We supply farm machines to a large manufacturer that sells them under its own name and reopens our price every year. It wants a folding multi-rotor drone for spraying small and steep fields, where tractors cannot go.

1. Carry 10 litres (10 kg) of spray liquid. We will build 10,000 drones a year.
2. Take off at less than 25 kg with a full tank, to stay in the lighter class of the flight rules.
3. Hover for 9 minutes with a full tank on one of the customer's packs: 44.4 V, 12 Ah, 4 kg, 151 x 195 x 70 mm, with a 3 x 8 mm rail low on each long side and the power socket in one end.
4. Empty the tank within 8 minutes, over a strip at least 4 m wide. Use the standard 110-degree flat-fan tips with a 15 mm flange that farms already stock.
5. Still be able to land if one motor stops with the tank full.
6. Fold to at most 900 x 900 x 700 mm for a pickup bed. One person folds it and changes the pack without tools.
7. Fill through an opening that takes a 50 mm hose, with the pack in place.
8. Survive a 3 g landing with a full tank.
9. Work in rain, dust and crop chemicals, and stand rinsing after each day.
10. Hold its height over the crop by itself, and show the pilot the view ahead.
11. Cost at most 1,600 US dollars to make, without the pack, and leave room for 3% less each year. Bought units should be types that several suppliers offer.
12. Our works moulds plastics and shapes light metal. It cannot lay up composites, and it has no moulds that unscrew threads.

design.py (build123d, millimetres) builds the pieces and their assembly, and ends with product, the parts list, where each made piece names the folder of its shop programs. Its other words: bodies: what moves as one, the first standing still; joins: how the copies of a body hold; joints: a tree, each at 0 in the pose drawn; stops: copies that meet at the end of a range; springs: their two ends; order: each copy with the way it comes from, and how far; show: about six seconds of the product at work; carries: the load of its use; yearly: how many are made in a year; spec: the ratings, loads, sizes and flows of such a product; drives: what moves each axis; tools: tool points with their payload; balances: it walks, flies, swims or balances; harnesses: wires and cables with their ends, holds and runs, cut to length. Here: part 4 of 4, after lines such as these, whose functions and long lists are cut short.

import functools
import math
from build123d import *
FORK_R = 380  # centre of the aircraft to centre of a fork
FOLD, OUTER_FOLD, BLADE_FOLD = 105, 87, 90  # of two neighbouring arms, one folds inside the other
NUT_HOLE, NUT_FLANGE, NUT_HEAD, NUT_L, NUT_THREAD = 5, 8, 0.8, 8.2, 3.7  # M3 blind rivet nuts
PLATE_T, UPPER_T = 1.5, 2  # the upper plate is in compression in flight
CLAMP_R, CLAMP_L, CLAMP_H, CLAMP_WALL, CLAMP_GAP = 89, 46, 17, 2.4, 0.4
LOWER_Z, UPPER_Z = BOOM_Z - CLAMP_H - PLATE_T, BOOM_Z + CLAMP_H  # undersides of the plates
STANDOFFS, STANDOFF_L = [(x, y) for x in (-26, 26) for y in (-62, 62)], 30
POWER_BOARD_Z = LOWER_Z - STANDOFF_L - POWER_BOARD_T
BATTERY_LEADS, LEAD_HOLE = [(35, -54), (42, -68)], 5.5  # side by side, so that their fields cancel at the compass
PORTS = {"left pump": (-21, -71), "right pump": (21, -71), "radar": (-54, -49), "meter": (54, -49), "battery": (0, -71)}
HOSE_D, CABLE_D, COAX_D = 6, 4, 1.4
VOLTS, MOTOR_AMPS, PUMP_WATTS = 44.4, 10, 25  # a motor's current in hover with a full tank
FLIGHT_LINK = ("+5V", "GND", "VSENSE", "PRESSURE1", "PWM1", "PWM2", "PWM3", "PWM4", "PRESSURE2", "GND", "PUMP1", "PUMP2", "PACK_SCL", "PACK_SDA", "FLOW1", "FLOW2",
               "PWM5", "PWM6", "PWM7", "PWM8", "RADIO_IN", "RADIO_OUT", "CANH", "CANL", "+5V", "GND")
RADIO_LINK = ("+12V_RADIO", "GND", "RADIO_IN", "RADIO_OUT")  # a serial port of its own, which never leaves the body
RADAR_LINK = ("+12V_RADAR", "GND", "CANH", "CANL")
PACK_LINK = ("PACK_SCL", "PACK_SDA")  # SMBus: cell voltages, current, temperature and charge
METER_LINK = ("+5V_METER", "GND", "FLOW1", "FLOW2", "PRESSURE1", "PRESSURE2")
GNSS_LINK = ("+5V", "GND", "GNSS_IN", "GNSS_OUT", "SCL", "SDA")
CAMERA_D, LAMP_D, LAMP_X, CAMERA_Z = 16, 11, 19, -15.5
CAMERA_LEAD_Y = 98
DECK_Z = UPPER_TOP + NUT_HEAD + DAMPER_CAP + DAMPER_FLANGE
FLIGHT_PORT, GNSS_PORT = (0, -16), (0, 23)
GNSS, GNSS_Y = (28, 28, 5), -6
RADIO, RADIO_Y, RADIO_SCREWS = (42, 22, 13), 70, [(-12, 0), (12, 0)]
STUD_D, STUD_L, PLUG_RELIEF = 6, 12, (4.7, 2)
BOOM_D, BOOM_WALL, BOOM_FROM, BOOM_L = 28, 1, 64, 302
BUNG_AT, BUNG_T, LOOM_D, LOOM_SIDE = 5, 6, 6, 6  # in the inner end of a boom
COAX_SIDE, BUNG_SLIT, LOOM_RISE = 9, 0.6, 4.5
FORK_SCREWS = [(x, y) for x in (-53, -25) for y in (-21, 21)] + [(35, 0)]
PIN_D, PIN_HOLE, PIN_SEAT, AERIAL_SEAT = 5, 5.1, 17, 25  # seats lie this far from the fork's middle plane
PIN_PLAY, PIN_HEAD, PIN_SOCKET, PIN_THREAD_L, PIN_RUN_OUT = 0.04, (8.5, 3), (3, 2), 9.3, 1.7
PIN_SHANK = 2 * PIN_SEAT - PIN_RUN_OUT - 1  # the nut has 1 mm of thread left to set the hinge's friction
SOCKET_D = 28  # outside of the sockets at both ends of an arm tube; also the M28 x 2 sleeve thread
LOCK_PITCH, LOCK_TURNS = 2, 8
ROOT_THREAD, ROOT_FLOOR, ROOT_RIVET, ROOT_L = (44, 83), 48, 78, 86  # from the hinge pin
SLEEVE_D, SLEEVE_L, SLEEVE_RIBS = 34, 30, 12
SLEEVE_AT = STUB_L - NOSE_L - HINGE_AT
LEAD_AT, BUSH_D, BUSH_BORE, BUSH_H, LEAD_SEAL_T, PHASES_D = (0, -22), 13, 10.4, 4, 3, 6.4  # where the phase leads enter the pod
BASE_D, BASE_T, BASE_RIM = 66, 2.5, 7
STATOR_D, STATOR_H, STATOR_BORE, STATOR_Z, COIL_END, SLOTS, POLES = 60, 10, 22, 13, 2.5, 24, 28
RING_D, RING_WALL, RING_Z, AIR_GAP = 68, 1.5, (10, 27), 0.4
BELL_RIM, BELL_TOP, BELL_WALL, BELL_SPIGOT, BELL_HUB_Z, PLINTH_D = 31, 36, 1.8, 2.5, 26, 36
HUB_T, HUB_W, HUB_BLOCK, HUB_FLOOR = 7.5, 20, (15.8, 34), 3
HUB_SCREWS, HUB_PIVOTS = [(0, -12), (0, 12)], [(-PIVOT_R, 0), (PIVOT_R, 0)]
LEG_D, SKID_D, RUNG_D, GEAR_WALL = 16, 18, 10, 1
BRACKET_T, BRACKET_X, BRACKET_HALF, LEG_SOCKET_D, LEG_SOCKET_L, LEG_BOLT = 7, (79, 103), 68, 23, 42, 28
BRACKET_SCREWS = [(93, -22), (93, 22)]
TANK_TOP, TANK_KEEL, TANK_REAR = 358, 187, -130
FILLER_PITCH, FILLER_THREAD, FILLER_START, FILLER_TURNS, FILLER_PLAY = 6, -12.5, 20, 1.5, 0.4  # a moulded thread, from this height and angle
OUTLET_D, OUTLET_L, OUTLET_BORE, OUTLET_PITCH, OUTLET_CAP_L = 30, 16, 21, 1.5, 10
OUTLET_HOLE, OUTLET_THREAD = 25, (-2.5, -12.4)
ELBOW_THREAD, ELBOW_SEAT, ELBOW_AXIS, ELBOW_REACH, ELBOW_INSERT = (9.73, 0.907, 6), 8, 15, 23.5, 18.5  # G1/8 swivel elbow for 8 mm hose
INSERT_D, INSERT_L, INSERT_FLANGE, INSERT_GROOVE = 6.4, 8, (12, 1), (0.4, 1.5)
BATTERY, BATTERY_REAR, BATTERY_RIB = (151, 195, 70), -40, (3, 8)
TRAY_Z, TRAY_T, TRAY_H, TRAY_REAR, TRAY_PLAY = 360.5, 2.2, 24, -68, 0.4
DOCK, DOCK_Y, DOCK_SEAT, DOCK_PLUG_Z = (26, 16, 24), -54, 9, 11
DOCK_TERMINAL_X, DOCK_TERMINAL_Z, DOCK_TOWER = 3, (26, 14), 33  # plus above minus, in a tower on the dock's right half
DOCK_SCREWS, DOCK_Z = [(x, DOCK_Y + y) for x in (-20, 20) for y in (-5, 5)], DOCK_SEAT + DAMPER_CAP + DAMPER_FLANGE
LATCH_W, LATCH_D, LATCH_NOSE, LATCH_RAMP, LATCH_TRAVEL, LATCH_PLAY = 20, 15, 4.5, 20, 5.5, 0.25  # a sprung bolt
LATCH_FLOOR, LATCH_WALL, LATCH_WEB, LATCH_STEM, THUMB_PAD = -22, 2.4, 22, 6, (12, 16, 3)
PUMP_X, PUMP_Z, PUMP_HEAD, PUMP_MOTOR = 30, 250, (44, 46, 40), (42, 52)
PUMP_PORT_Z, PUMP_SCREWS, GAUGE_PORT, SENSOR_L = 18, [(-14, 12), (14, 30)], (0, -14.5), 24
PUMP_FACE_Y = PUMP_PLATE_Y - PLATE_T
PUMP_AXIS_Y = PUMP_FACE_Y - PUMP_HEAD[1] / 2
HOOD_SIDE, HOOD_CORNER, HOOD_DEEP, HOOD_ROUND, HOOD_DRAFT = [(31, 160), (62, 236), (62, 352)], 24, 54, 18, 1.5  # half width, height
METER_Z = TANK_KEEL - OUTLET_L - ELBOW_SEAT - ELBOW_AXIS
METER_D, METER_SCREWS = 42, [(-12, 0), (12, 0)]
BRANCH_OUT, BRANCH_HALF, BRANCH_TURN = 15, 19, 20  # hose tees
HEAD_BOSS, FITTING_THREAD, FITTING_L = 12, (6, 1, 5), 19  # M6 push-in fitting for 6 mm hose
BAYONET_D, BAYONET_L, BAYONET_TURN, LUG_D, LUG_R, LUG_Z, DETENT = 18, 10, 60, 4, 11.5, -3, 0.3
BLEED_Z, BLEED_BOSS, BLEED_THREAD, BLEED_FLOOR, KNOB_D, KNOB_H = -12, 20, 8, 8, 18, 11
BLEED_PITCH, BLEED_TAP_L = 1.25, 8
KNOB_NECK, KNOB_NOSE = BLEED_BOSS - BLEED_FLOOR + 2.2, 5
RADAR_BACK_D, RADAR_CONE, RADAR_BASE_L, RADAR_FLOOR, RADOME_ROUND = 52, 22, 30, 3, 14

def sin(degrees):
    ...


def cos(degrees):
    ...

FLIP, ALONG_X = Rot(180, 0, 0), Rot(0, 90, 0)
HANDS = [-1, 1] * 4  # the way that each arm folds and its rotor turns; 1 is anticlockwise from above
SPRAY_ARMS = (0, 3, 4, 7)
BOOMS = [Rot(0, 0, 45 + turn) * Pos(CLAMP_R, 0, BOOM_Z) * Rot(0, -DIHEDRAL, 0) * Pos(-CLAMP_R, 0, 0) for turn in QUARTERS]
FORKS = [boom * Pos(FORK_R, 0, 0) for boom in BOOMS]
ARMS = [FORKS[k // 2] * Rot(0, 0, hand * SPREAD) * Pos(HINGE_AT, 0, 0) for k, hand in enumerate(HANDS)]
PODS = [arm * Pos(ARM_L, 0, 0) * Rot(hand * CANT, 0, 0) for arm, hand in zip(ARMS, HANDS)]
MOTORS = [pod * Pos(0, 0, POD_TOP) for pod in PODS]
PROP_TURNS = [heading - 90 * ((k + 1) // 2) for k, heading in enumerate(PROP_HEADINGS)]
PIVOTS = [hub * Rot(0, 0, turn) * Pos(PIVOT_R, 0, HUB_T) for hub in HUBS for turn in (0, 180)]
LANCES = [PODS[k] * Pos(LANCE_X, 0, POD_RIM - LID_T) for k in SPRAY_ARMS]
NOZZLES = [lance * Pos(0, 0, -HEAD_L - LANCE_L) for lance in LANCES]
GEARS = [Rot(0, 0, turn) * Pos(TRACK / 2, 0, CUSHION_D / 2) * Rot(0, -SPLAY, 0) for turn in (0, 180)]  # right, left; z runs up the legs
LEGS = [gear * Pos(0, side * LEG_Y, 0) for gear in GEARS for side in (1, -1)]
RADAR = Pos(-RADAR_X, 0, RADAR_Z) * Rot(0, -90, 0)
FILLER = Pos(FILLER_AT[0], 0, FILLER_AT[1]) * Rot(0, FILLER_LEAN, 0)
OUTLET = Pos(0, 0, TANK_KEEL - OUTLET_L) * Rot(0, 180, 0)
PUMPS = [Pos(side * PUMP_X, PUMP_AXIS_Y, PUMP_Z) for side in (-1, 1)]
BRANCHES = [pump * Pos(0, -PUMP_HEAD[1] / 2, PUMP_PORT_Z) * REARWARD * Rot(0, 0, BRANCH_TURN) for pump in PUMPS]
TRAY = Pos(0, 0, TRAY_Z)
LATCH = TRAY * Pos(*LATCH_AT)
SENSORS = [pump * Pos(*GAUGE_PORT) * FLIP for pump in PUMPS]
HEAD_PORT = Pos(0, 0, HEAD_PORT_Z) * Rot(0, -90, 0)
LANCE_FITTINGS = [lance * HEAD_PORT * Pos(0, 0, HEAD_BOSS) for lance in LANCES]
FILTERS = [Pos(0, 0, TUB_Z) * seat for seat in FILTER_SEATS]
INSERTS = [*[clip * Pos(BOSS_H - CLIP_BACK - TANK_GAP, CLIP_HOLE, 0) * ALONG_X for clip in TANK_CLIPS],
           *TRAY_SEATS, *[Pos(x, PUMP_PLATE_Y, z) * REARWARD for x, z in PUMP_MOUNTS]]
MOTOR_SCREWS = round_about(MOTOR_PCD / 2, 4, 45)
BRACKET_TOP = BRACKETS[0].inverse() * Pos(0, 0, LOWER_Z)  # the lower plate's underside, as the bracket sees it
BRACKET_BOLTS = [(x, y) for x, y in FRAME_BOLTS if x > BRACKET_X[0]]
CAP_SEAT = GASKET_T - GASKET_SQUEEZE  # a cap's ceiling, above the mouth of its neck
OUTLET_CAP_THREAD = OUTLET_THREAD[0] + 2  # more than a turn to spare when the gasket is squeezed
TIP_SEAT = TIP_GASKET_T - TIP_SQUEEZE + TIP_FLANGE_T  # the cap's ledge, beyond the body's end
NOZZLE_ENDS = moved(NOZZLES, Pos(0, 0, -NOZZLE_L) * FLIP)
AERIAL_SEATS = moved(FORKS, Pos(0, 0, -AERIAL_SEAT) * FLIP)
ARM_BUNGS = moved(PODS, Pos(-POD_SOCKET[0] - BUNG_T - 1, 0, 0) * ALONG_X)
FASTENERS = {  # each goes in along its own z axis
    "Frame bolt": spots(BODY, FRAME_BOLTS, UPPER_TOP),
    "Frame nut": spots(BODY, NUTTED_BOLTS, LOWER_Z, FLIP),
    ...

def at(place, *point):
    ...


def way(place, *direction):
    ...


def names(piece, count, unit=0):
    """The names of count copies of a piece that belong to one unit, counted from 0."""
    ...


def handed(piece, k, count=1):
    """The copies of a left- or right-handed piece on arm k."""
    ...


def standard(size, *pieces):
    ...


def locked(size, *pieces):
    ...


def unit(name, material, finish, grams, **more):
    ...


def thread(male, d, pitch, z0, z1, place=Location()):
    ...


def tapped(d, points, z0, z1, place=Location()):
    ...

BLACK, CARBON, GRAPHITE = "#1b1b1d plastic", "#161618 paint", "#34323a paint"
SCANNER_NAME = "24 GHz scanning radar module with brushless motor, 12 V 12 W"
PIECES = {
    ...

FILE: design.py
    "Scanner antenna": unit(SCANNER_NAME, "FR4", "green plastic", 105),
    "Camera": unit("bullet camera 16 mm, 123 degrees, 5 V 1 W", "aluminium", "#0c0c10 plastic", 12),
    "Spot lamp": unit("LED spot lamp 11 mm, 12 V 1 W", "aluminium", "chrome", 5),
    "Radio": unit("2.4 GHz control and video radio module, 12 V 4 W", "aluminium", GRAPHITE, 35, threads=tapped(3, RADIO_SCREWS, 0, 8)),
    "Satellite receiver": unit("GNSS receiver with patch antenna and compass, 5 V 0.3 W", "ceramic", "#c9b48a plastic", 16),
    "Aerial": unit("2.4 GHz dipole aerial, M6 stud, with coaxial lead", "TPE", BLACK, 9, threads=[thread(True, STUD_D, 1, 0, -STUD_L)]),
    "Standoff": unit("hexagon standoff M3 x 30, female-female, 5.5 across flats, brass", "brass", "brass", 5.9, threads=[thread(False, 3, 0.5, 0, 8), thread(False, 3, 0.5, STANDOFF_L, STANDOFF_L - 8)]),
    "Tank insert": unit("flanged mould-in insert M4, knurled and grooved, 6.4 x 8", "stainless steel 303", "stainless steel", 1.8, threads=[thread(False, 4, 0.7, 0, -INSERT_L)]),
    "Mount washer": unit("heavy washer 4.3 x 12 x 1.6, DIN 7349", "stainless steel 304", "stainless steel", 1.24),
    "Rivet nut": unit("blind rivet nut M3, flat head, sheet 0.5-2, steel", "zinc steel", "zinc steel", 0.9, threads=[thread(False, 3, 0.5, NUT_THREAD - NUT_L, -NUT_L)]),
    "Wide washer": unit("large washer 3.2 x 9 x 0.8, ISO 7093", "stainless steel 304", "stainless steel", 0.35),

    "Wave washer": unit("wave spring washer for a 16 mm bearing, 15.6 x 12.8 x 0.2, 20 N", "spring steel", "bright steel", 0.098, flexible=True),
    "Rivet": unit("blind rivet 3.2 x 8, dome, aluminium, grip 3.5 to 5", "aluminium AlMg3.5", "aluminium", 0.4, set=True),
    "Pivot screw": unit("low-head shoulder screw 5 x 9, M4, with locking patch", "stainless steel 304", "stainless steel", 3.1, threads=[thread(True, 4, 0.7, 0, -5)]),
    **dict.fromkeys(("Lower bearing outer", "Lower bearing inner"), {"bought": "BEARING 626 with 2RS seals", "material": "steel", "finish": "bright steel"}),
    **dict.fromkeys(("Upper bearing outer", "Upper bearing inner"), {"bought": "BEARING 688 with 2RS seals", "material": "steel", "finish": "bright steel"}),
    **standard("DIN6799 5", "Shaft clip"),
    "Blade ring": {"bought": "ORING 10x2"},
    "Valve ring": {"bought": "ORING 7.5x1.5", "material": "rubber FKM"},
    **standard("ISO10511 M3", "Frame nut"),
    **standard("ISO10511 M4", "Boom nut", "Hinge nut", "Leg nut", "Radar clamp nut"),
    **locked("ISO7380 M3x8", "Standoff screw", "Radio screw", "Pump screw"),
    **locked("ISO7380 M3x10", "Motor screw"),
    **locked("ISO7380 M3x12", "Radar screw", "Top cover screw", "Lower cover screw", "Hood screw"),
    **locked("ISO7380 M3x16", "Damper screw"),
    **locked("ISO7380 M3x20", "Hub screw"),
    **locked("ISO4762 M3x45", "Frame bolt"),
    **standard("ISO4762 M4x45", "Boom bolt"),
    **locked("ISO7380 M4x8", "Bracket screw"),
    **locked("ISO7380 M4x10", "Pump plate screw", "Tray screw"),
    **locked("ISO7380 M4x20", "Tank screw"),
    **standard("ISO7380 M4x25", "Radar clamp screw"),
    **standard("ISO7380 M4x30", "Leg bolt"),
    **standard("TAPPING 2.2x6.5", "Filter screw", "Flight board screw"),
    **standard("TAPPING 2.9x9.5", "Camera screw", "Case screw", "Lance screw", "Latch screw"),
    **standard("TAPPING 2.9x13", "Fork screw", "Lid screw", "Dock screw"),
}
THREADS = {  # those in plastics are cut, as the shop has no unscrewing cores
    "Arm root": [thread(True, SOCKET_D, LOCK_PITCH, *ROOT_THREAD, ALONG_X)],
    "Lock sleeve": [thread(False, SOCKET_D, LOCK_PITCH, ROOT_THREAD[0] - SLEEVE_AT, SLEEVE_L)],
    "Hinge pin": [thread(True, 4, 0.7, -PIN_SHANK - PIN_RUN_OUT, -PIN_SHANK - PIN_THREAD_L)],
    "Fork bottom": tapped(STUD_D, [(0, 0)], AERIAL_SEAT, 13),
    "Fork plug": [thread(True, STUD_D, 1, -PLUG_RELIEF[1], -STUD_L)],
    "Motor base": tapped(3, MOTOR_SCREWS, 0, BASE_RIM),
    "Rotor bell": tapped(3, HUB_SCREWS, BELL_TOP, RING_Z[1] + 0.5),
    "Propeller hub": tapped(4, HUB_PIVOTS, HUB_T, 0),
    "Leg bracket": tapped(3, BRACKET_BOLTS, 0, -BRACKET_T, BRACKET_TOP) + tapped(4, BRACKET_SCREWS, 0, -BRACKET_T, BRACKET_TOP),
    "Outlet neck": [thread(True, OUTLET_D, OUTLET_PITCH, *OUTLET_THREAD)],
    "Outlet cap": [thread(False, OUTLET_D, OUTLET_PITCH, -OUTLET_CAP_L, OUTLET_CAP_THREAD), thread(False, *ELBOW_THREAD[:2], ELBOW_SEAT, CAP_SEAT)],
    "Nozzle body": [thread(False, BLEED_THREAD, BLEED_PITCH, BLEED_BOSS, BLEED_BOSS - BLEED_TAP_L, Pos(0, 0, BLEED_Z) * ALONG_X)],
    "Lance head": [thread(False, *FITTING_THREAD[:2], HEAD_BOSS, HEAD_BOSS - FITTING_THREAD[2] - 2, HEAD_PORT)],
    "Bleed knob": [thread(True, BLEED_THREAD, BLEED_PITCH, KNOB_NOSE, KNOB_NECK - 2)],
}
for piece, threads in THREADS.items():
    PIECES[piece]["threads"] = threads

BODIES, JOINTS, STOPS, DRIVES = {"frame": ["Lower plate-1"]}, [], [], []
JOINS = [
    *[[nut, f"{'Lower' if n < 4 else 'Upper' if n < 12 else 'Pump'} plate-1", "crimp"] for n, nut in enumerate(names("Rivet nut", 15))],
    *[[f"Fork {half}-{n}", f"Boom-{n}", "glue"] for half in ("top", "bottom") for n in range(1, 5)], *[[f"Fork top-{n}", f"Fork bottom-{n}", "glue"] for n in range(1, 5)],
    *[[eye_copy, "Camera housing-1", "glue"] for eye_copy in ("Camera-1", *names("Spot lamp", 2))],
    ["Satellite receiver-1", "Controller deck-1", "glue"], ["Cover seal-1", "Lower plate-1", "glue"], ["Radome-1", "Radar base-1", "glue"],
    ["Scanner motor-1", "Radar base-1", "glue"], ["Camera housing-1", "Lower plate-1", "glue"],  # screwed down on a bead of sealant
    *[[f"Skid tee-{n + 1}", other, "glue"] for n in range(4) for other in (f"Leg-{n + 1}", f"Skid-{n // 2 + 1}", f"Rung-{n // 2 + 1}")],
    *[[f"Skid cushion-{n + 1}", f"Skid-{n // 2 + 1}", "press"] for n in range(4)],
    *[[f"{piece}-{n}", f"Boom-{n}", "press"] for piece in ("Boom seal", "Loom bung") for n in range(1, 5)], *[[boot, "Lower cover-1", "press"] for boot in names("Port boot", len(PORTS))],
    *[[f"Leg clamp-{n + 1}", f"Leg-{leg}", "clamp"] for n, leg in enumerate((1, 2, 3, 4, 3, 4))],
    *[[f"Tank boss-{n + 1}", f"Tank insert-{n + 1}", "overmould"] for n in range(len(INSERTS))],
    *[[fitting, "Tank-1", "weld"] for fitting in ("Outlet neck-1", *names("Tank boss", len(INSERTS)))],  # spin-welded in one jig, HDPE to HDPE
    *[[hose, tail, "press"] for hose, source in (("Tank hose-1", "Elbow body-1"), ("Pump hose-1", "Pump-1"), ("Pump hose-2", "Pump-2")) for tail in (source, "Flow meter-1")],
    ["Filler gasket-1", "Filler cap-1", "press"], ["Vent valve-1", "Filler cap-1", "snap"], ["Radar grommet-1", "Radar plate-1", "snap"],
    *[[ring, "Lower cover-1", "snap"] for ring in names("Lead grommet", 2)], *[[ring, "Controller deck-1" if n < 4 else "Battery dock-1", "snap"] for n, ring in enumerate(names("Damper", 8))],
]


def joint(name, kind, on, members, place, axis=(0, 0, 1), **more):
    """A joint and the body of the same name that it moves."""
    BODIES[name] = members
    JOINTS.append({"name": name, "type": kind, "on": on, "moves": name, "at": at(place, 0, 0, 0), "axis": way(place, *axis), **more})


def stowed(k):
    """Joint values that lay both blades of rotor k side by side over its arm."""
    return {f"rotor {k + 1}": (90 - PROP_TURNS[k]) % 360, f"blade {k + 1}a": BLADE_FOLD, f"blade {k + 1}b": -BLADE_FOLD}


for k, hand in enumerate(HANDS):
    n, arm, tube_copy = k + 1, f"arm {k + 1}", handed("Arm tube", k)[0]
    members = [f"{piece}-{n}" for piece in ("Arm root", "Rivet", "Motor seat", "Seat lid", "Lamp lens", "Speed controller", "Motor base", "Stator", "Lower bearing outer", "Upper bearing outer",
                                            "Arm bung", "Lead seal", "Lid gasket", "Thermal pad", "Wave washer")]
    members += [tube_copy, f"Rivet-{n + 8}", *names("Motor screw", 4, k), *names("Lid screw", 3, k)]
    if k in SPRAY_ARMS:
        s = SPRAY_ARMS.index(k)
        members += [f"{piece}-{s + 1}" for piece in ("Lance head", "Lance fitting", "Lance tube", "Nozzle body", "Check valve", "Valve ring", "Tip gasket", "Spray tip", "Nozzle cap")] + names("Lance screw", 2, s)
        JOINS += [[f"Lance tube-{s + 1}", f"{end}-{s + 1}", "glue"] for end in ("Lance head", "Nozzle body")] + [[f"Nozzle cap-{s + 1}", f"Nozzle body-{s + 1}", "snap"]]
    joint(arm, "hinge", "frame", members, ARMS[k], (0, 0, hand), range=[0, FOLD], holds_by=[f"Lock sleeve-{n}", f"Fork top-{k // 2 + 1}"],
          after={f"sleeve {n}": 360 * LOCK_TURNS, **stowed(k), **stowed((k + hand) % 8)})  # the sleeve locks it open on the trough's nose, and folded on the tongue
    joint(f"sleeve {n}", "screw", arm, [f"Lock sleeve-{n}"], ARMS[k] * Pos(ROOT_THREAD[0], 0, 0), (1, 0, 0), pitch=LOCK_PITCH, range=[0, 360 * LOCK_TURNS])
    joint(f"rotor {n}", "hinge", arm, [*[f"{piece}-{n}" for piece in ("Rotor bell", "Magnet ring", "Motor shaft", "Shaft clip", "Lower bearing inner", "Upper bearing inner", "Propeller hub", "Hub plate")],
                                       *names("Hub screw", 2, k), *names("Pivot screw", 2, k), *names("Blade ring", 2, k), *names("Friction washer", 2, k), *names("Friction washer", 2, k + 8)], MOTORS[k])
    for side, blade_copy in enumerate(handed("Propeller blade", k, 2)):
        joint(f"blade {n}{'ab'[side]}", "hinge", f"rotor {n}", [blade_copy], PIVOTS[2 * k + side], range=[-BLADE_FOLD, BLADE_FOLD], holds_by=[f"Friction washer-{2 * k + side + 1}", blade_copy])
    STOPS += [{"joint": arm, "at": FOLD, "between": [f"Arm root-{n}", f"Fork top-{k // 2 + 1}"]}, {"joint": f"sleeve {n}", "at": 0, "between": [f"Lock sleeve-{n}", f"Fork top-{k // 2 + 1}"]}]
    DRIVES.append({"joint": f"rotor {n}", "by": [f"Stator-{n}", f"Magnet ring-{n}"], "rated": 0.8, "peak": 1.3, "speed": 30000})
    JOINS += [[tube_copy, f"Arm root-{n}", "glue"], [tube_copy, f"Motor seat-{n}", "glue"], [f"Arm bung-{n}", tube_copy, "press"]]
    JOINS += [[f"{a}-{n}", f"{b}-{n}", how] for a, b, how in (
        ("Lamp lens", "Motor seat", "glue"), ("Stator", "Motor base", "glue"), ("Magnet ring", "Rotor bell", "glue"), ("Motor shaft", "Rotor bell", "press"),
        ("Lead seal", "Motor seat", "press"), ("Thermal pad", "Seat lid", "glue"), ("Lower bearing outer", "Motor base", "press"), ("Lower bearing inner", "Motor shaft", "press"), ("Upper bearing inner", "Motor shaft", "press"))]
for s, k in enumerate(SPRAY_ARMS):
    joint(f"bleed {s + 1}", "screw", f"arm {k + 1}", [f"Bleed knob-{s + 1}"], NOZZLES[s] * Pos(BLEED_BOSS, 0, BLEED_Z), (1, 0, 0), pitch=BLEED_PITCH, range=[0, 2520], comes_out=True)
    STOPS.append({"joint": f"bleed {s + 1}", "at": 0, "between": [f"Bleed knob-{s + 1}", f"Nozzle body-{s + 1}"]})
for n, pump in enumerate(PUMPS, 1):
    joint(f"pump {n}", "hinge", "frame", [f"Pump shaft-{n}"], pump * Pos(0, 0, PUMP_HEAD[2]))
    DRIVES.append({"joint": f"pump {n}", "by": [f"Pump-{n}", f"Pump shaft-{n}"], "rated": 0.06, "peak": 0.15, "speed": 18000})
joint("scanner", "hinge", "frame", ["Scanner antenna-1"], RADAR * Pos(0, 0, RADAR_CONE))
DRIVES.append({"joint": "scanner", "by": ["Scanner motor-1", "Scanner antenna-1"], "rated": 0.03, "peak": 0.08, "speed": 5400})
joint("filler cap", "screw", "frame", ["Filler cap-1", "Filler gasket-1", "Vent valve-1"], FILLER, pitch=FILLER_PITCH, range=[0, 1080], comes_out=True)
joint("latch", "slide", "frame", ["Battery latch-1", "Wide washer-9", "Latch screw-1"], LATCH, (0, 0, -1), range=[0, LATCH_TRAVEL])
joint("battery", "slide", "frame", ["Battery-1"], TRAY * Pos(0, BATTERY_REAR, TRAY_T), (0, 1, 0), range=[0, BATTERY[1]], comes_out=True, after={"latch": LATCH_TRAVEL})
STOPS += [{"joint": name, "at": value, "between": [copy, "Battery tray-1"]} for name, value, copy in (("battery", 0, "Battery-1"), ("latch", 0, "Wide washer-9"), ("latch", LATCH_TRAVEL, "Battery latch-1"))]

UP, DOWN, OUT, IN, FORE, AFT = (0, 0, 1), (0, 0, -1), (1, 0, 0), (-1, 0, 0), (0, 1, 0), (0, -1, 0)


def put(what, side=None, travel=0, place=Location()):
    """A step of assembly; side is the way that it comes from, as place sees it."""
    step = {"put": [what] if isinstance(what, str) else what}
    return {**step, "from": way(place, *side), "travel": travel} if side else step


def fasten(piece, travel, count=None, unit=0):
    """Steps that put in one unit's fasteners, each along its axis."""
    places, steps = FASTENERS[piece], {}
    count = count or len(places)
    for name, place in zip(names(piece, count, unit), places[unit * count:]):
        steps.setdefault(tuple(way(place, *UP)), []).append(name)
    return [put(group, side, travel) for side, group in steps.items()]


def group(name, *steps):
    return {"group": name, "steps": list(steps)}


def arm_groups(k):
    """Each bearing is pressed by the ring that it fits on: the lower one's inner ring is backed through the open base."""
    n, arm, pod = k + 1, ARMS[k], PODS[k]
    upper, lower = (put([f"{which} bearing outer-{n}", f"{which} bearing inner-{n}"], DOWN, 30, pod) for which in ("Upper", "Lower"))
    return [
        group(f"bell {n}", put(f"Rotor bell-{n}"), put(f"Motor shaft-{n}", UP, 45, pod), upper, put(f"Magnet ring-{n}", DOWN, 35, pod)),
        group(f"motor {n}", put(f"Motor base-{n}"), lower, put(f"Stator-{n}", UP, 20, pod), put(f"Wave washer-{n}", UP, 12, pod), put(f"@bell {n}", UP, 35, pod), put(f"Shaft clip-{n}", IN, 45, pod)),
        group(f"lid {n}", put(f"Seat lid-{n}"), put([f"Thermal pad-{n}", f"Lid gasket-{n}"], UP, 12, pod)),
        group(f"arm {n}", put(f"Arm root-{n}"), put(f"Lock sleeve-{n}", OUT, 65, arm), put(handed("Arm tube", k), OUT, 45, arm), *fasten("Rivet", 15, 1, k), put(f"Arm bung-{n}", OUT, 12, arm),
              put(f"Motor seat-{n}", OUT, 45, arm), *fasten("Rivet", 15, 1, k + 8), put(f"Lamp lens-{n}", DOWN, 30, pod), put(f"Lead seal-{n}", UP, 8, pod), put(f"@motor {n}", UP, 15, pod), *fasten("Motor screw", 45, 4, k),
              put(f"Speed controller-{n}", DOWN, 35, pod), put(f"@lid {n}", DOWN, 15, pod), *fasten("Lid screw", 20, 3, k)),
        group(f"propeller {n}", put(f"Propeller hub-{n}"), put(names("Blade ring", 2, k), UP, 12, pod), put(names("Friction washer", 2, k), UP, 12, pod), put(handed("Propeller blade", k, 2), UP, 20, pod),
              put(names("Friction washer", 2, k + 8), UP, 12, pod), put(f"Hub plate-{n}", UP, 12, pod), *fasten("Pivot screw", 20, 2, k))]


def gear_group(g):
    gear, first = GEARS[g], 2 * g + 1
    radar_clamps = [put(names("Leg clamp", 2, 2), UP, 400, gear)] if g else []
    return group(f"gear {g + 1}", put(f"Skid-{g + 1}"), put(f"Skid tee-{first}", FORE, 210, gear), put(f"Rung-{g + 1}", AFT, 30, gear), put(f"Skid tee-{first + 1}", AFT, 210, gear),
                 put(f"Skid cushion-{first}", FORE, 55, gear), put(f"Skid cushion-{first + 1}", AFT, 55, gear), put(names("Leg", 2, g), UP, 60, gear), *fasten("Rivet", 15, 2, 8 + g),
                 *radar_clamps, put(names("Leg clamp", 2, g), UP, 180, gear))


ORDER = [
    *[step for k in range(8) for step in arm_groups(k)],
    *[group(f"boom {b + 1}", put(f"Boom-{b + 1}"), put(f"Boom seal-{b + 1}", IN, 90, boom), put(f"Fork top-{b + 1}", UP, 30, boom), put(f"Fork bottom-{b + 1}", DOWN, 30, boom),
            *fasten("Fork screw", 30, len(FORK_SCREWS), b), *fasten("Rivet", 15, 2, b + 10), put(f"{'Fork plug' if b % 2 else 'Aerial'}-{b // 2 + 1}", DOWN, 20, boom)) for b, boom in enumerate(BOOMS)],
    gear_group(0), gear_group(1),
    *[group(f"valve-{s}", put(f"Check valve-{s}"), put(f"Valve ring-{s}", UP, 6, lance)) for s, lance in enumerate(LANCES, 1)],
    *[group(f"tip-{s}", put(f"Nozzle cap-{s}"), *[put(f"{piece}-{s}", UP, 22, lance) for piece in ("Spray tip", "Tip gasket")]) for s, lance in enumerate(LANCES, 1)],
    group("upper plate", put("Upper plate-1"), *fasten("Rivet nut", 12, 4, 1), *fasten("Rivet nut", 12, 4, 2)),
    group("camera", put("Camera housing-1"), put(["Camera-1", *names("Spot lamp", 2)], FORE, 30)),
    group("lower cover", put("Lower cover-1"), put(names("Lead grommet", 2), DOWN, 10),
          *[put(f"{piece}-{n}", UP, 15, place) for n, place in enumerate(FILTERS, 1) for piece in ("Air filter", "Filter frame")], *fasten("Filter screw", 15)),
    group("flight controller", put("Controller case-1"), put("Flight board-1", UP, 20), *fasten("Flight board screw", 20), put("Controller deck-1", UP, 10), *fasten("Case screw", 15),
          put(names("Damper", 4), UP, 10), put(names("Damper sleeve", 4), DOWN, 20), put("Satellite receiver-1", UP, 10)),
    group("pumps", put("Pump plate-1"), *fasten("Rivet nut", 12, 3, 4), *[put([f"Pump-{n}", f"Pump shaft-{n}"], AFT, 20) for n in (1, 2)], *fasten("Pump screw", 15, 4), put(names("Hose tee", 2), AFT, 15),
          put(names("Pressure sensor", 2), DOWN, 12), put(names("Pump hose", 2), DOWN, 15), put("Flow meter-1", DOWN, 35), *fasten("Pump screw", 20, 2, 2)),
    group("dock", put("Battery dock-1"), put(names("Damper", 4, 1), UP, 30), put(names("Damper sleeve", 4, 1), DOWN, 10)),
    group("tray", put("Battery tray-1"), put("@dock", UP, 25), put(names("Wide washer", 4, 1), UP, 30), *fasten("Dock screw", 35),
          put("Latch spring-1", UP, 30), put("Battery latch-1", UP, 30), put("Wide washer-9", DOWN, 5), *fasten("Latch screw", 15)),
    group("outlet cap", put("Outlet cap-1"), put(["Elbow stud-1", "Elbow body-1"], UP, 10, OUTLET)),
    group("filler cap", put("Filler cap-1"), put("Vent valve-1", UP, 10, FILLER), put("Filler gasket-1", DOWN, 22, FILLER)),
    *[group(f"boss {n + 1}", put(f"Tank insert-{n + 1}"), put(f"Tank boss-{n + 1}", DOWN, 10, place)) for n, place in enumerate(INSERTS)],
    group("tank", put("Tank-1"), *[put(f"@boss {n + 1}", UP, 10, place) for n, place in enumerate(INSERTS)], put("Outlet neck-1", UP, 15, OUTLET),
          *[put(f"Outlet {piece}-1", UP, 30, OUTLET) for piece in ("strainer", "gasket")], put("@outlet cap", UP, 30, OUTLET), put("Tank hose-1", AFT, 25), put("@pumps", AFT, 45),
          *fasten("Mount washer", 15, 4, 1), *fasten("Pump plate screw", 15), put("@tray", UP, 40), *fasten("Mount washer", 40, 4), *fasten("Tray screw", 40), put("Filler strainer-1", UP, 30, FILLER)),
    group("radar", put("Radar base-1"), put(["Scanner motor-1", "Scanner antenna-1"], IN, 45), put("Radar plate-1", OUT, 20), put("Radar grommet-1", OUT, 10), *fasten("Radar screw", 15), put("Radome-1", IN, 125)),
    put("Lower plate-1"), *fasten("Rivet nut", 12, 4), put(names("Standoff", 4), DOWN, 10), *fasten("Standoff screw", 15, 4), put("Radio-1", UP, 10), *fasten("Radio screw", 45),
    put("@camera", DOWN, 40), *fasten("Camera screw", 30), put(names("Leg bracket", 2), DOWN, 40), *fasten("Bracket screw", 30), put("Cover seal-1", UP, 25),
    put(names("Boom clamp", 4), UP, 25), *[put(f"@boom {n}", UP, 40) for n in range(1, 5)], put(names("Boom clamp", 4, 1), UP, 30), put("@upper plate", UP, 20),
    *fasten("Boom bolt", 55), *fasten("Frame bolt", 55), *fasten("Frame nut", 45), *fasten("Boom nut", 45),
    *[step for k in range(8) for step in (put(f"@arm {k + 1}", OUT, 60, ARMS[k]), *fasten("Hinge pin", 45, 1, k), *fasten("Hinge nut", 15, 1, k))],
    *[put(f"Loom bung-{b}", IN, 15, boom) for b, boom in enumerate(BOOMS, 1)], put("Power board-1", DOWN, 40), *fasten("Standoff screw", 20, 4, 1),
    put("Lower gasket-1", DOWN, 55), put("@lower cover", DOWN, 55), *fasten("Lower cover screw", 50),
    put("@flight controller", UP, 30), put(names("Wide washer", 4), UP, 10), *fasten("Damper screw", 20),
    *[step for g in range(2) for step in (put(f"@gear {g + 1}", DOWN, 45, GEARS[g]), *fasten("Leg bolt", 35, 2, g), *fasten("Leg nut", 10, 2, g),
                                          *([] if g else [put("@tank", IN, 320), *fasten("Tank screw", 20, 2)]))],
    *fasten("Tank screw", 20, 2, 1),
    {"put": ["@radar"], "path": [[25 * v for v in way(GEARS[1], *UP)], [-60, 0, 0]]}, *fasten("Radar clamp screw", 28), *fasten("Radar clamp nut", 10), put(names("Port boot", len(PORTS)), DOWN, 10),
    put("Pump hood-1", AFT, 75), *fasten("Hood screw", 70),
    *[step for s, lance in enumerate(LANCES) for step in (
        put(f"Lance head-{s + 1}", DOWN, 15, lance), *fasten("Lance screw", 15, 2, s), put(f"Lance fitting-{s + 1}", IN, 10, lance),
        *[put(f"{piece}-{s + 1}", DOWN, 22, lance) for piece in ("Lance tube", "Nozzle body", "@valve")],
        {**put(f"@tip-{s + 1}", DOWN, 25, lance), "turn": {"at": at(NOZZLE_ENDS[s], 0, 0, 0), "axis": way(lance, *DOWN), "angle": BAYONET_TURN}}, put(f"Bleed knob-{s + 1}", OUT, 15, lance))],
    put("Top cover-1", UP, 90), *fasten("Top cover screw", 25),
    *[step for k in range(8) for step in (put(f"@propeller {k + 1}", UP, 15, PODS[k]), *fasten("Hub screw", 25, 2, k))],
    {**put("@filler cap", UP, 20, FILLER), "lead": FILLER_PITCH, "at": at(FILLER, 0, 0, 0)},
    {**put("Battery-1", FORE, 240), "aside": dict.fromkeys(BODIES["latch"], [0, 0, -LATCH_TRAVEL])},
]


# Wiring
# Rails   44.4 V   battery, through its dock and two AWG6 leads to the power board: 80 A in hover, 145 A at most
#          12 V    converter U1 of the power board, 3.5 A, behind F1: radar 1 A (F2), radio with camera and lamps 0.6 A (F3)
#           5 V    converter U2 of the power board, 3.5 A, behind F1: flow meter and pressure sensors 0.03 A (F4), flight board and satellite receiver 0.4 A (F5)
# Rotors  each by the 25 A speed controller under it, through "Phases n"; its supply comes by "Arm n", behind a 20 A fuse (F11 to F18),
#         and its throttle line brings speed, current and temperature back. An arm is wired and shut before it is pinned in.
# Pumps   by Q1 and Q2 of the power board, 0.6 A each, behind F6 and F7, through "Pump lead n"
# Radar   its own driver turns the scanner; 12 V and CAN come by "Radar cable"
# Inputs  flow and delivery pressures by "Meter cable", the battery's state by "Battery data", commands by "Radio link", all on by "Flight link";
#         position and heading by "Receiver lead"
# There are no brakes, encoders or stop button: the radio stops the motors, and drawing the battery isolates everything.

HARNESSES = []


def harness(name, after, ends, runs, **more):
    HARNESSES.append({"name": name, "after": after, "ends": ends, "runs": runs, **more})


def socket(board, ref, **more):
    return {"board": board, "ref": ref, **more}


def end(on, by, place, point, out, row=OUT, **more):
    return {"on": on, "by": by, "at": at(place, *point), "out": way(place, *out), "row": way(place, *row), **more}


def hold(place, point, along, **more):
    return {"at": at(place, *point), "along": way(place, *along), **more}


def leg_tie(leg, height, d, angle):
    """A cable of diameter d, tied to a leg on the side given by angle."""
    r = (LEG_D + d) / 2 + 0.2
    return hold(LEGS[leg], (r * cos(angle), r * sin(angle), height), UP, tie=f"Leg-{leg + 1}")


def colour(net, n):
    return "red" if net[0] == "+" else "black" if net == "GND" else ("white", "yellow", "green", "blue")[n % 4]


def pin_to_pin(nets, size, amps):
    return [[net, f"a.{n}", f"b.{n}", f"{size} {colour(net, n)}", amps if net[0] == "+" or net == "GND" else 0.01] for n, net in enumerate(nets, 1)]


def cable(kind, d, nets=(), amps=0):
    cores = {"cores": [[net, str(n), str(n), colour(net, n), amps] for n, net in enumerate(nets, 1)]} if nets else {}
    return [{"kind": kind, "d": d, "from": "a", "to": "b", **cores}]


FRAME, POWER = Location(), "Power board-1"
for k, hand in enumerate(HANDS):
    n, boom, arm, pod, controller = k + 1, BOOMS[k // 2], ARMS[k], PODS[k], f"Speed controller-{k + 1}"
    motor_fitted = names("Motor screw", 4, k)[-1]
    harness(f"Phases {n}", motor_fitted,  # long enough to be soldered with the board outside the pod
            {"a": end(f"Stator-{n}", "lead", MOTORS[k], (*LEAD_AT, STATOR_Z - COIL_END), DOWN, pitch=1.5), "b": socket(controller, "J2", out=way(pod, *UP))},
            [["a", 92, at(pod, 6, -17, 10), at(pod, 15, -4, 10), at(pod, 13, 12, 9), at(pod, 3, 22, 6), "b"]],
            wires=[[phase, f"a.{pin}", f"b.{pin}", f"AWG16 silicone {shade}", MOTOR_AMPS] for pin, (phase, shade) in enumerate(zip("UVW", ("red", "yellow", "black")), 1)])
    past_hinge = [at(boom, FORK_R - 180, hand * 6, -4), at(boom, FORK_R - 100, hand * 6, 4), at(FORKS[k // 2], -30, hand * 6, 0), at(arm, -16, hand * 3, 0), at(arm, 0, hand * 6, 0), at(arm, 26, hand * 2, 0), at(arm, ROOT_RIVET, 0, 2)]
    harness(f"Arm {n}", POWER,
            {"power": socket(POWER, f"J{n}", keyed="numbered sleeve"), "signal": socket(POWER, f"J{n + 10}", keyed="numbered sleeve"),
             **{name: socket(controller, ref, out=way(pod, *UP), after=motor_fitted) for name, ref in (("supply", "J1"), ("throttle", "J3"))}},
            [["power", 50, "boom"], {"via": ["signal", 52, "boom"], "cover": "twisted"}, {"via": ["boom", 709, *past_hinge, "pod"], "cover": "braid"},
             ["pod", 55, at(pod, -27, 4, 5), at(pod, -22, 12, 7), at(pod, -14, 11, 10), at(pod, -15, 2, 8), "supply"], ["pod", 53, at(pod, -27, -4, 6), at(pod, -22, -13, 9), at(pod, -16, -12, 11), at(pod, -20, -7, 8), "throttle"]],
            holds={"boom": hold(boom, (BOOM_FROM + BUNG_AT + BUNG_T / 2, hand * LOOM_SIDE, 0), OUT, by=f"Loom bung-{k // 2 + 1}"), "pod": hold(ARM_BUNGS[k], (-LOOM_RISE, 0, BUNG_T / 2), UP, by=f"Arm bung-{n}")},
            wires=[[f"ARM{n}>VBAT", "power.2", "supply.1", "AWG16 silicone red", MOTOR_AMPS], ["GND", "power.1", "supply.2", "AWG16 silicone black", MOTOR_AMPS],
                   [f"PWM{n}>PWM", "signal.1", "throttle.1", "AWG26 silicone white", 0.01], ["GND", "signal.2", "throttle.2", "AWG26 silicone grey", 0.01]])

for (x, y), z, net, shade, length in zip(BATTERY_LEADS, DOCK_TERMINAL_Z, ("VBAT", "GND"), ("red", "black"), (61, 85)):
    harness(f"Battery lead, {shade}", "@lower cover",
            {"a": end(POWER, "solder", FRAME, (x, y, POWER_BOARD_Z), DOWN, after=POWER), "b": end("Battery dock-1", "ferrule", TRAY, (DOCK_TERMINAL_X, DOCK_Y, DOCK_Z + z), OUT, FORE, after="@tank")},
            [["a", length, [x, y, TRAY_Z + DOCK_Z + z + 13], "b"]], wires=[[net, "a.1", "b.1", f"AWG6 silicone {shade}", 8 * MOTOR_AMPS]])  # gripped by its grommet; its bend gives when the tank moves
harness("Battery data", "@radar", {"a": socket(POWER, "J24"), "b": end("Battery dock-1", "lead", TRAY, (-DOCK[0] / 4, DOCK_Y, DOCK_Z + DOCK[2]), UP)},
        [["a", 46, "b"]], cables=cable("2x0.25 cable", CABLE_D, PACK_LINK, 0.01))

RADIO_SEAT = Pos(0, RADIO_Y, LOWER_Z + PLATE_T + RADIO[2] / 2)
harness("Flight link", POWER, {"a": socket(POWER, "J10"), "b": socket("Flight board-1", "J1")}, [["a", 80, "b"]], wires=pin_to_pin(FLIGHT_LINK, "AWG28 silicone", 0.2))
harness("Receiver lead", "Satellite receiver-1",
        {"a": socket("Flight board-1", "J2"), "b": end("Satellite receiver-1", "lead", FRAME, (0, GNSS_Y + GNSS[1] / 2, DECK_Z + PLATE_T + 2.4), FORE, pitch=0.8)},
        [["a", 22, [0, GNSS_PORT[1] - 4, DECK_Z + 7], "b"]], wires=pin_to_pin(GNSS_LINK, "AWG30", 0.06))
harness("Radio link", POWER, {"a": socket(POWER, "J19"), "b": end("Radio-1", "JST PH 4", RADIO_SEAT, (0, -RADIO[1] / 2, 0), AFT)},
        [{"via": ["a", 50, "b"], "cover": "twisted"}], wires=pin_to_pin(RADIO_LINK, "AWG26", 0.6))
for copy, x, d, nets in (("Camera-1", 0, CAMERA_D, ("+5V", "GND", "VIDEO")), ("Spot lamp-1", LAMP_X, LAMP_D, RADIO_LINK[:2]), ("Spot lamp-2", -LAMP_X, LAMP_D, RADIO_LINK[:2])):
    harness(f"{copy} lead", "@camera",
            {"a": end(copy, "lead", FRAME, (x, CAMERA_LEAD_Y, LOWER_Z + CAMERA_Z + d / 2), UP, pitch=1), "b": end("Radio-1", f"JST GH {len(nets)}", RADIO_SEAT, (0.8 * x, RADIO[1] / 2, 0), FORE)},
            [["a", 32 - d // 2, [x, CAMERA_LEAD_Y - 2, LOWER_Z + 5], "b"]], wires=pin_to_pin(nets, "AWG28", 0.2))
for n, (b, side, length, across) in enumerate(((0, 1, 380, [[22, 42, 492], [38, 40, 499]]), (2, -1, 460, [[-32, 35, 490], [-30, -15, 495]])), 1):
    harness(f"Aerial lead {n}", POWER,
            {"a": end("Radio-1", "U.FL", RADIO_SEAT, (side * 15, -RADIO[1] / 2, 2), AFT, UP, exit=[side, 0, 0]), "b": end(f"Aerial-{n}", "lead", AERIAL_SEATS[b], (0, 0, -STUD_L), DOWN)},
            [["a", length, *across, at(BOOMS[b], BOOM_FROM + BUNG_AT + BUNG_T / 2, 0, COAX_SIDE), at(BOOMS[b], CLAMP_R, 4, 8), at(BOOMS[b], FORK_R - 100, 0, 11), at(FORKS[b], -30, 0, 6), at(FORKS[b], -6, 0, 3), "b"]], cables=cable("coax", COAX_D))

for n, (pump, side) in enumerate(zip(PUMPS, (-1, 1)), 1):
    harness(f"Pump lead {n}", "@radar", {"a": socket(POWER, f"J{n + 21}", keyed="its length"), "b": end(f"Pump-{n}", "lead", pump, (0, 0, PUMP_HEAD[2] + PUMP_MOTOR[1]), UP)},
            [["a", 144, [side * 23, -92, 398], [side * 33, -138, 380], "b"]], cables=cable("2x0.25 cable", CABLE_D, (f"VPUMP{n}", f"RETURN{n}"), 0.6))
    harness(f"Pressure lead {n}", "Pump screw-6",
            {"a": end(f"Pressure sensor-{n}", "lead", SENSORS[n - 1], (0, 0, SENSOR_L), UP), "b": end("Flow meter-1", "M5 3", FRAME, (side * 9, PUMP_AXIS_Y + GAUGE_PORT[1], METER_Z + METER_D / 2 - 1), UP)},
            [["a", 44, "b"]], cables=cable("3x0.14 cable", 3, (*METER_LINK[:2], f"PRESSURE{n}"), 0.01))
harness("Meter cable", "@radar", {"a": socket(POWER, "J21"), "b": end("Flow meter-1", "lead", FRAME, (18, PUMP_FACE_Y - 8, METER_Z), OUT, UP)},
        [["a", 162, [60, -75, 402], [85, -128, 372], "high", 86, "low", 142, [73, -141, 179], "b"]],
        holds={name: hold(FRAME, (90, TANK_REAR - CABLE_D / 2 - 0.2, z), DOWN, by="tape", on="Tank-1") for name, z in (("high", 330), ("low", 245))},
        cables=cable("6x0.14 cable", CABLE_D, METER_LINK, 0.02))
harness("Radar cable", "@radar", {"a": socket(POWER, "J20", fitted_in_place=True), "b": end("Scanner motor-1", "lead", RADAR, (0, 0, RADAR_FLOOR), DOWN)},
        [["b", 155, [-160, -14, 168], [-172, -40, 205], "low", 124, "high", 135, [-100, -46, 412], [-66, -48, 402], "a"]],
        holds={"low": leg_tie(2, 255, CABLE_D, -90), "high": leg_tie(2, 375, CABLE_D, -90)}, cables=cable("4x0.2 twisted pair cable", CABLE_D, RADAR_LINK, 1))

for s, fitting in enumerate(LANCE_FITTINGS):  # one pump feeds the front lances, the other the rear ones
    rear, side = s // 2, (1, -1, -1, 1)[s]
    rise = 0 if s % 2 else side * 24  # to pass the other pump's tee
    past_tee = [[side * (PUMP_X + BRANCH_HALF), PUMP_FACE_Y - HOOD_DEEP - 8, PUMP_Z + PUMP_PORT_Z + rise]] if rise else []
    harness(f"Spray hose {s + 1}", "Top cover-1",
            {"a": end(f"Hose tee-{rear + 1}", "fitting", BRANCHES[rear], (side * BRANCH_HALF, 0, BRANCH_OUT), (side, 0, 0), UP), "b": end(f"Lance fitting-{s + 1}", "fitting", fitting, (0, 0, FITTING_L), UP)},
            [["a", (364, 310, 352, 298)[s], *past_tee, [side * 125, -165 - 20 * rear, 262 + max(rise, 0)], [side * (175 - 8 * rear), -95 - 10 * rear, 285], "leg", 325 - 114 * rear, "boom", 486, at(ARMS[SPRAY_ARMS[s]], 110, 0, -34), "b"]],
            holds={"leg": leg_tie(1 if side > 0 else 2, 390 - 25 * rear, HOSE_D, -45 * side * rear), "boom": hold(BOOMS[s], (FORK_R - 100, 0, -(BOOM_D + HOSE_D) / 2 - 0.2), OUT, tie=f"Boom-{s + 1}")},
            cables=cable(f"{'black' if rear else 'white'} PU hose 6x4", HOSE_D))


def flying(turns, spraying=0):
    """Joint values after so many turns of the rotors and of the pumps."""
    return {**{f"rotor {k + 1}": hand * 360 * turns for k, hand in enumerate(HANDS)}, "scanner": 120 * turns, "pump 1": 360 * spraying, "pump 2": 360 * spraying}


FLOWS = [{"of": "water", "bar": 0, "in": at(OUTLET, 0, 0, CAP_SEAT + 3), "out": at(pump, 0, 0, PUMP_PORT_Z), "bore": 4} for pump in PUMPS]
FLOWS += [{"of": "water", "bar": 3, "in": at(fitting, 0, 0, FITTING_L - 2), "out": at(nozzle, 0, 0, TIP_SEAT), "bore": 2} for fitting, nozzle in zip(LANCE_FITTINGS, NOZZLE_ENDS)]
LOADS = [{"on": "Motor base-1", "newtons": 100, "way": UP},  # twice the peak thrust
         {"on": "Tank-1", "newtons": 450, "way": DOWN},  # liquid, battery and pumps in a landing at 3 g
         {"in": "Lance tube-1", "bar": 4}]

product = {
    "name": "Eight-rotor crop-spraying drone, 10 litres",
    "yearly": 10000,
    "pieces": PIECES,
    "bodies": BODIES,
    "joins": JOINS,
    "joints": JOINTS,
    "stops": STOPS,
    "springs": [{"copy": "Latch spring-1", "from": ["frame", at(LATCH, 0, 0, LATCH_FLOOR)], "to": ["latch", at(LATCH, 0, 0, 0)]}],
    "drives": DRIVES,
    "tools": [{"on": "Tank-1", "at": [0, 0, 280], "payload_kg": 10}],
    "carries": [{"on": ["Tank-1"], "newtons": 100}],
    "balances": True,
    "harnesses": HARNESSES,
    "order": ORDER,
    "show": [{"light": True, "seconds": 0.5}, {"move": flying(1), "seconds": 1.5}, {"move": flying(7, 5), "seconds": 3.5, "steady": True}],
    "spec": {"size": [None, None, 578], "grams": 13800, "volts": VOLTS, "watts": 3500, "run_hours": 0.15, "flows": FLOWS, "loads": LOADS},
}
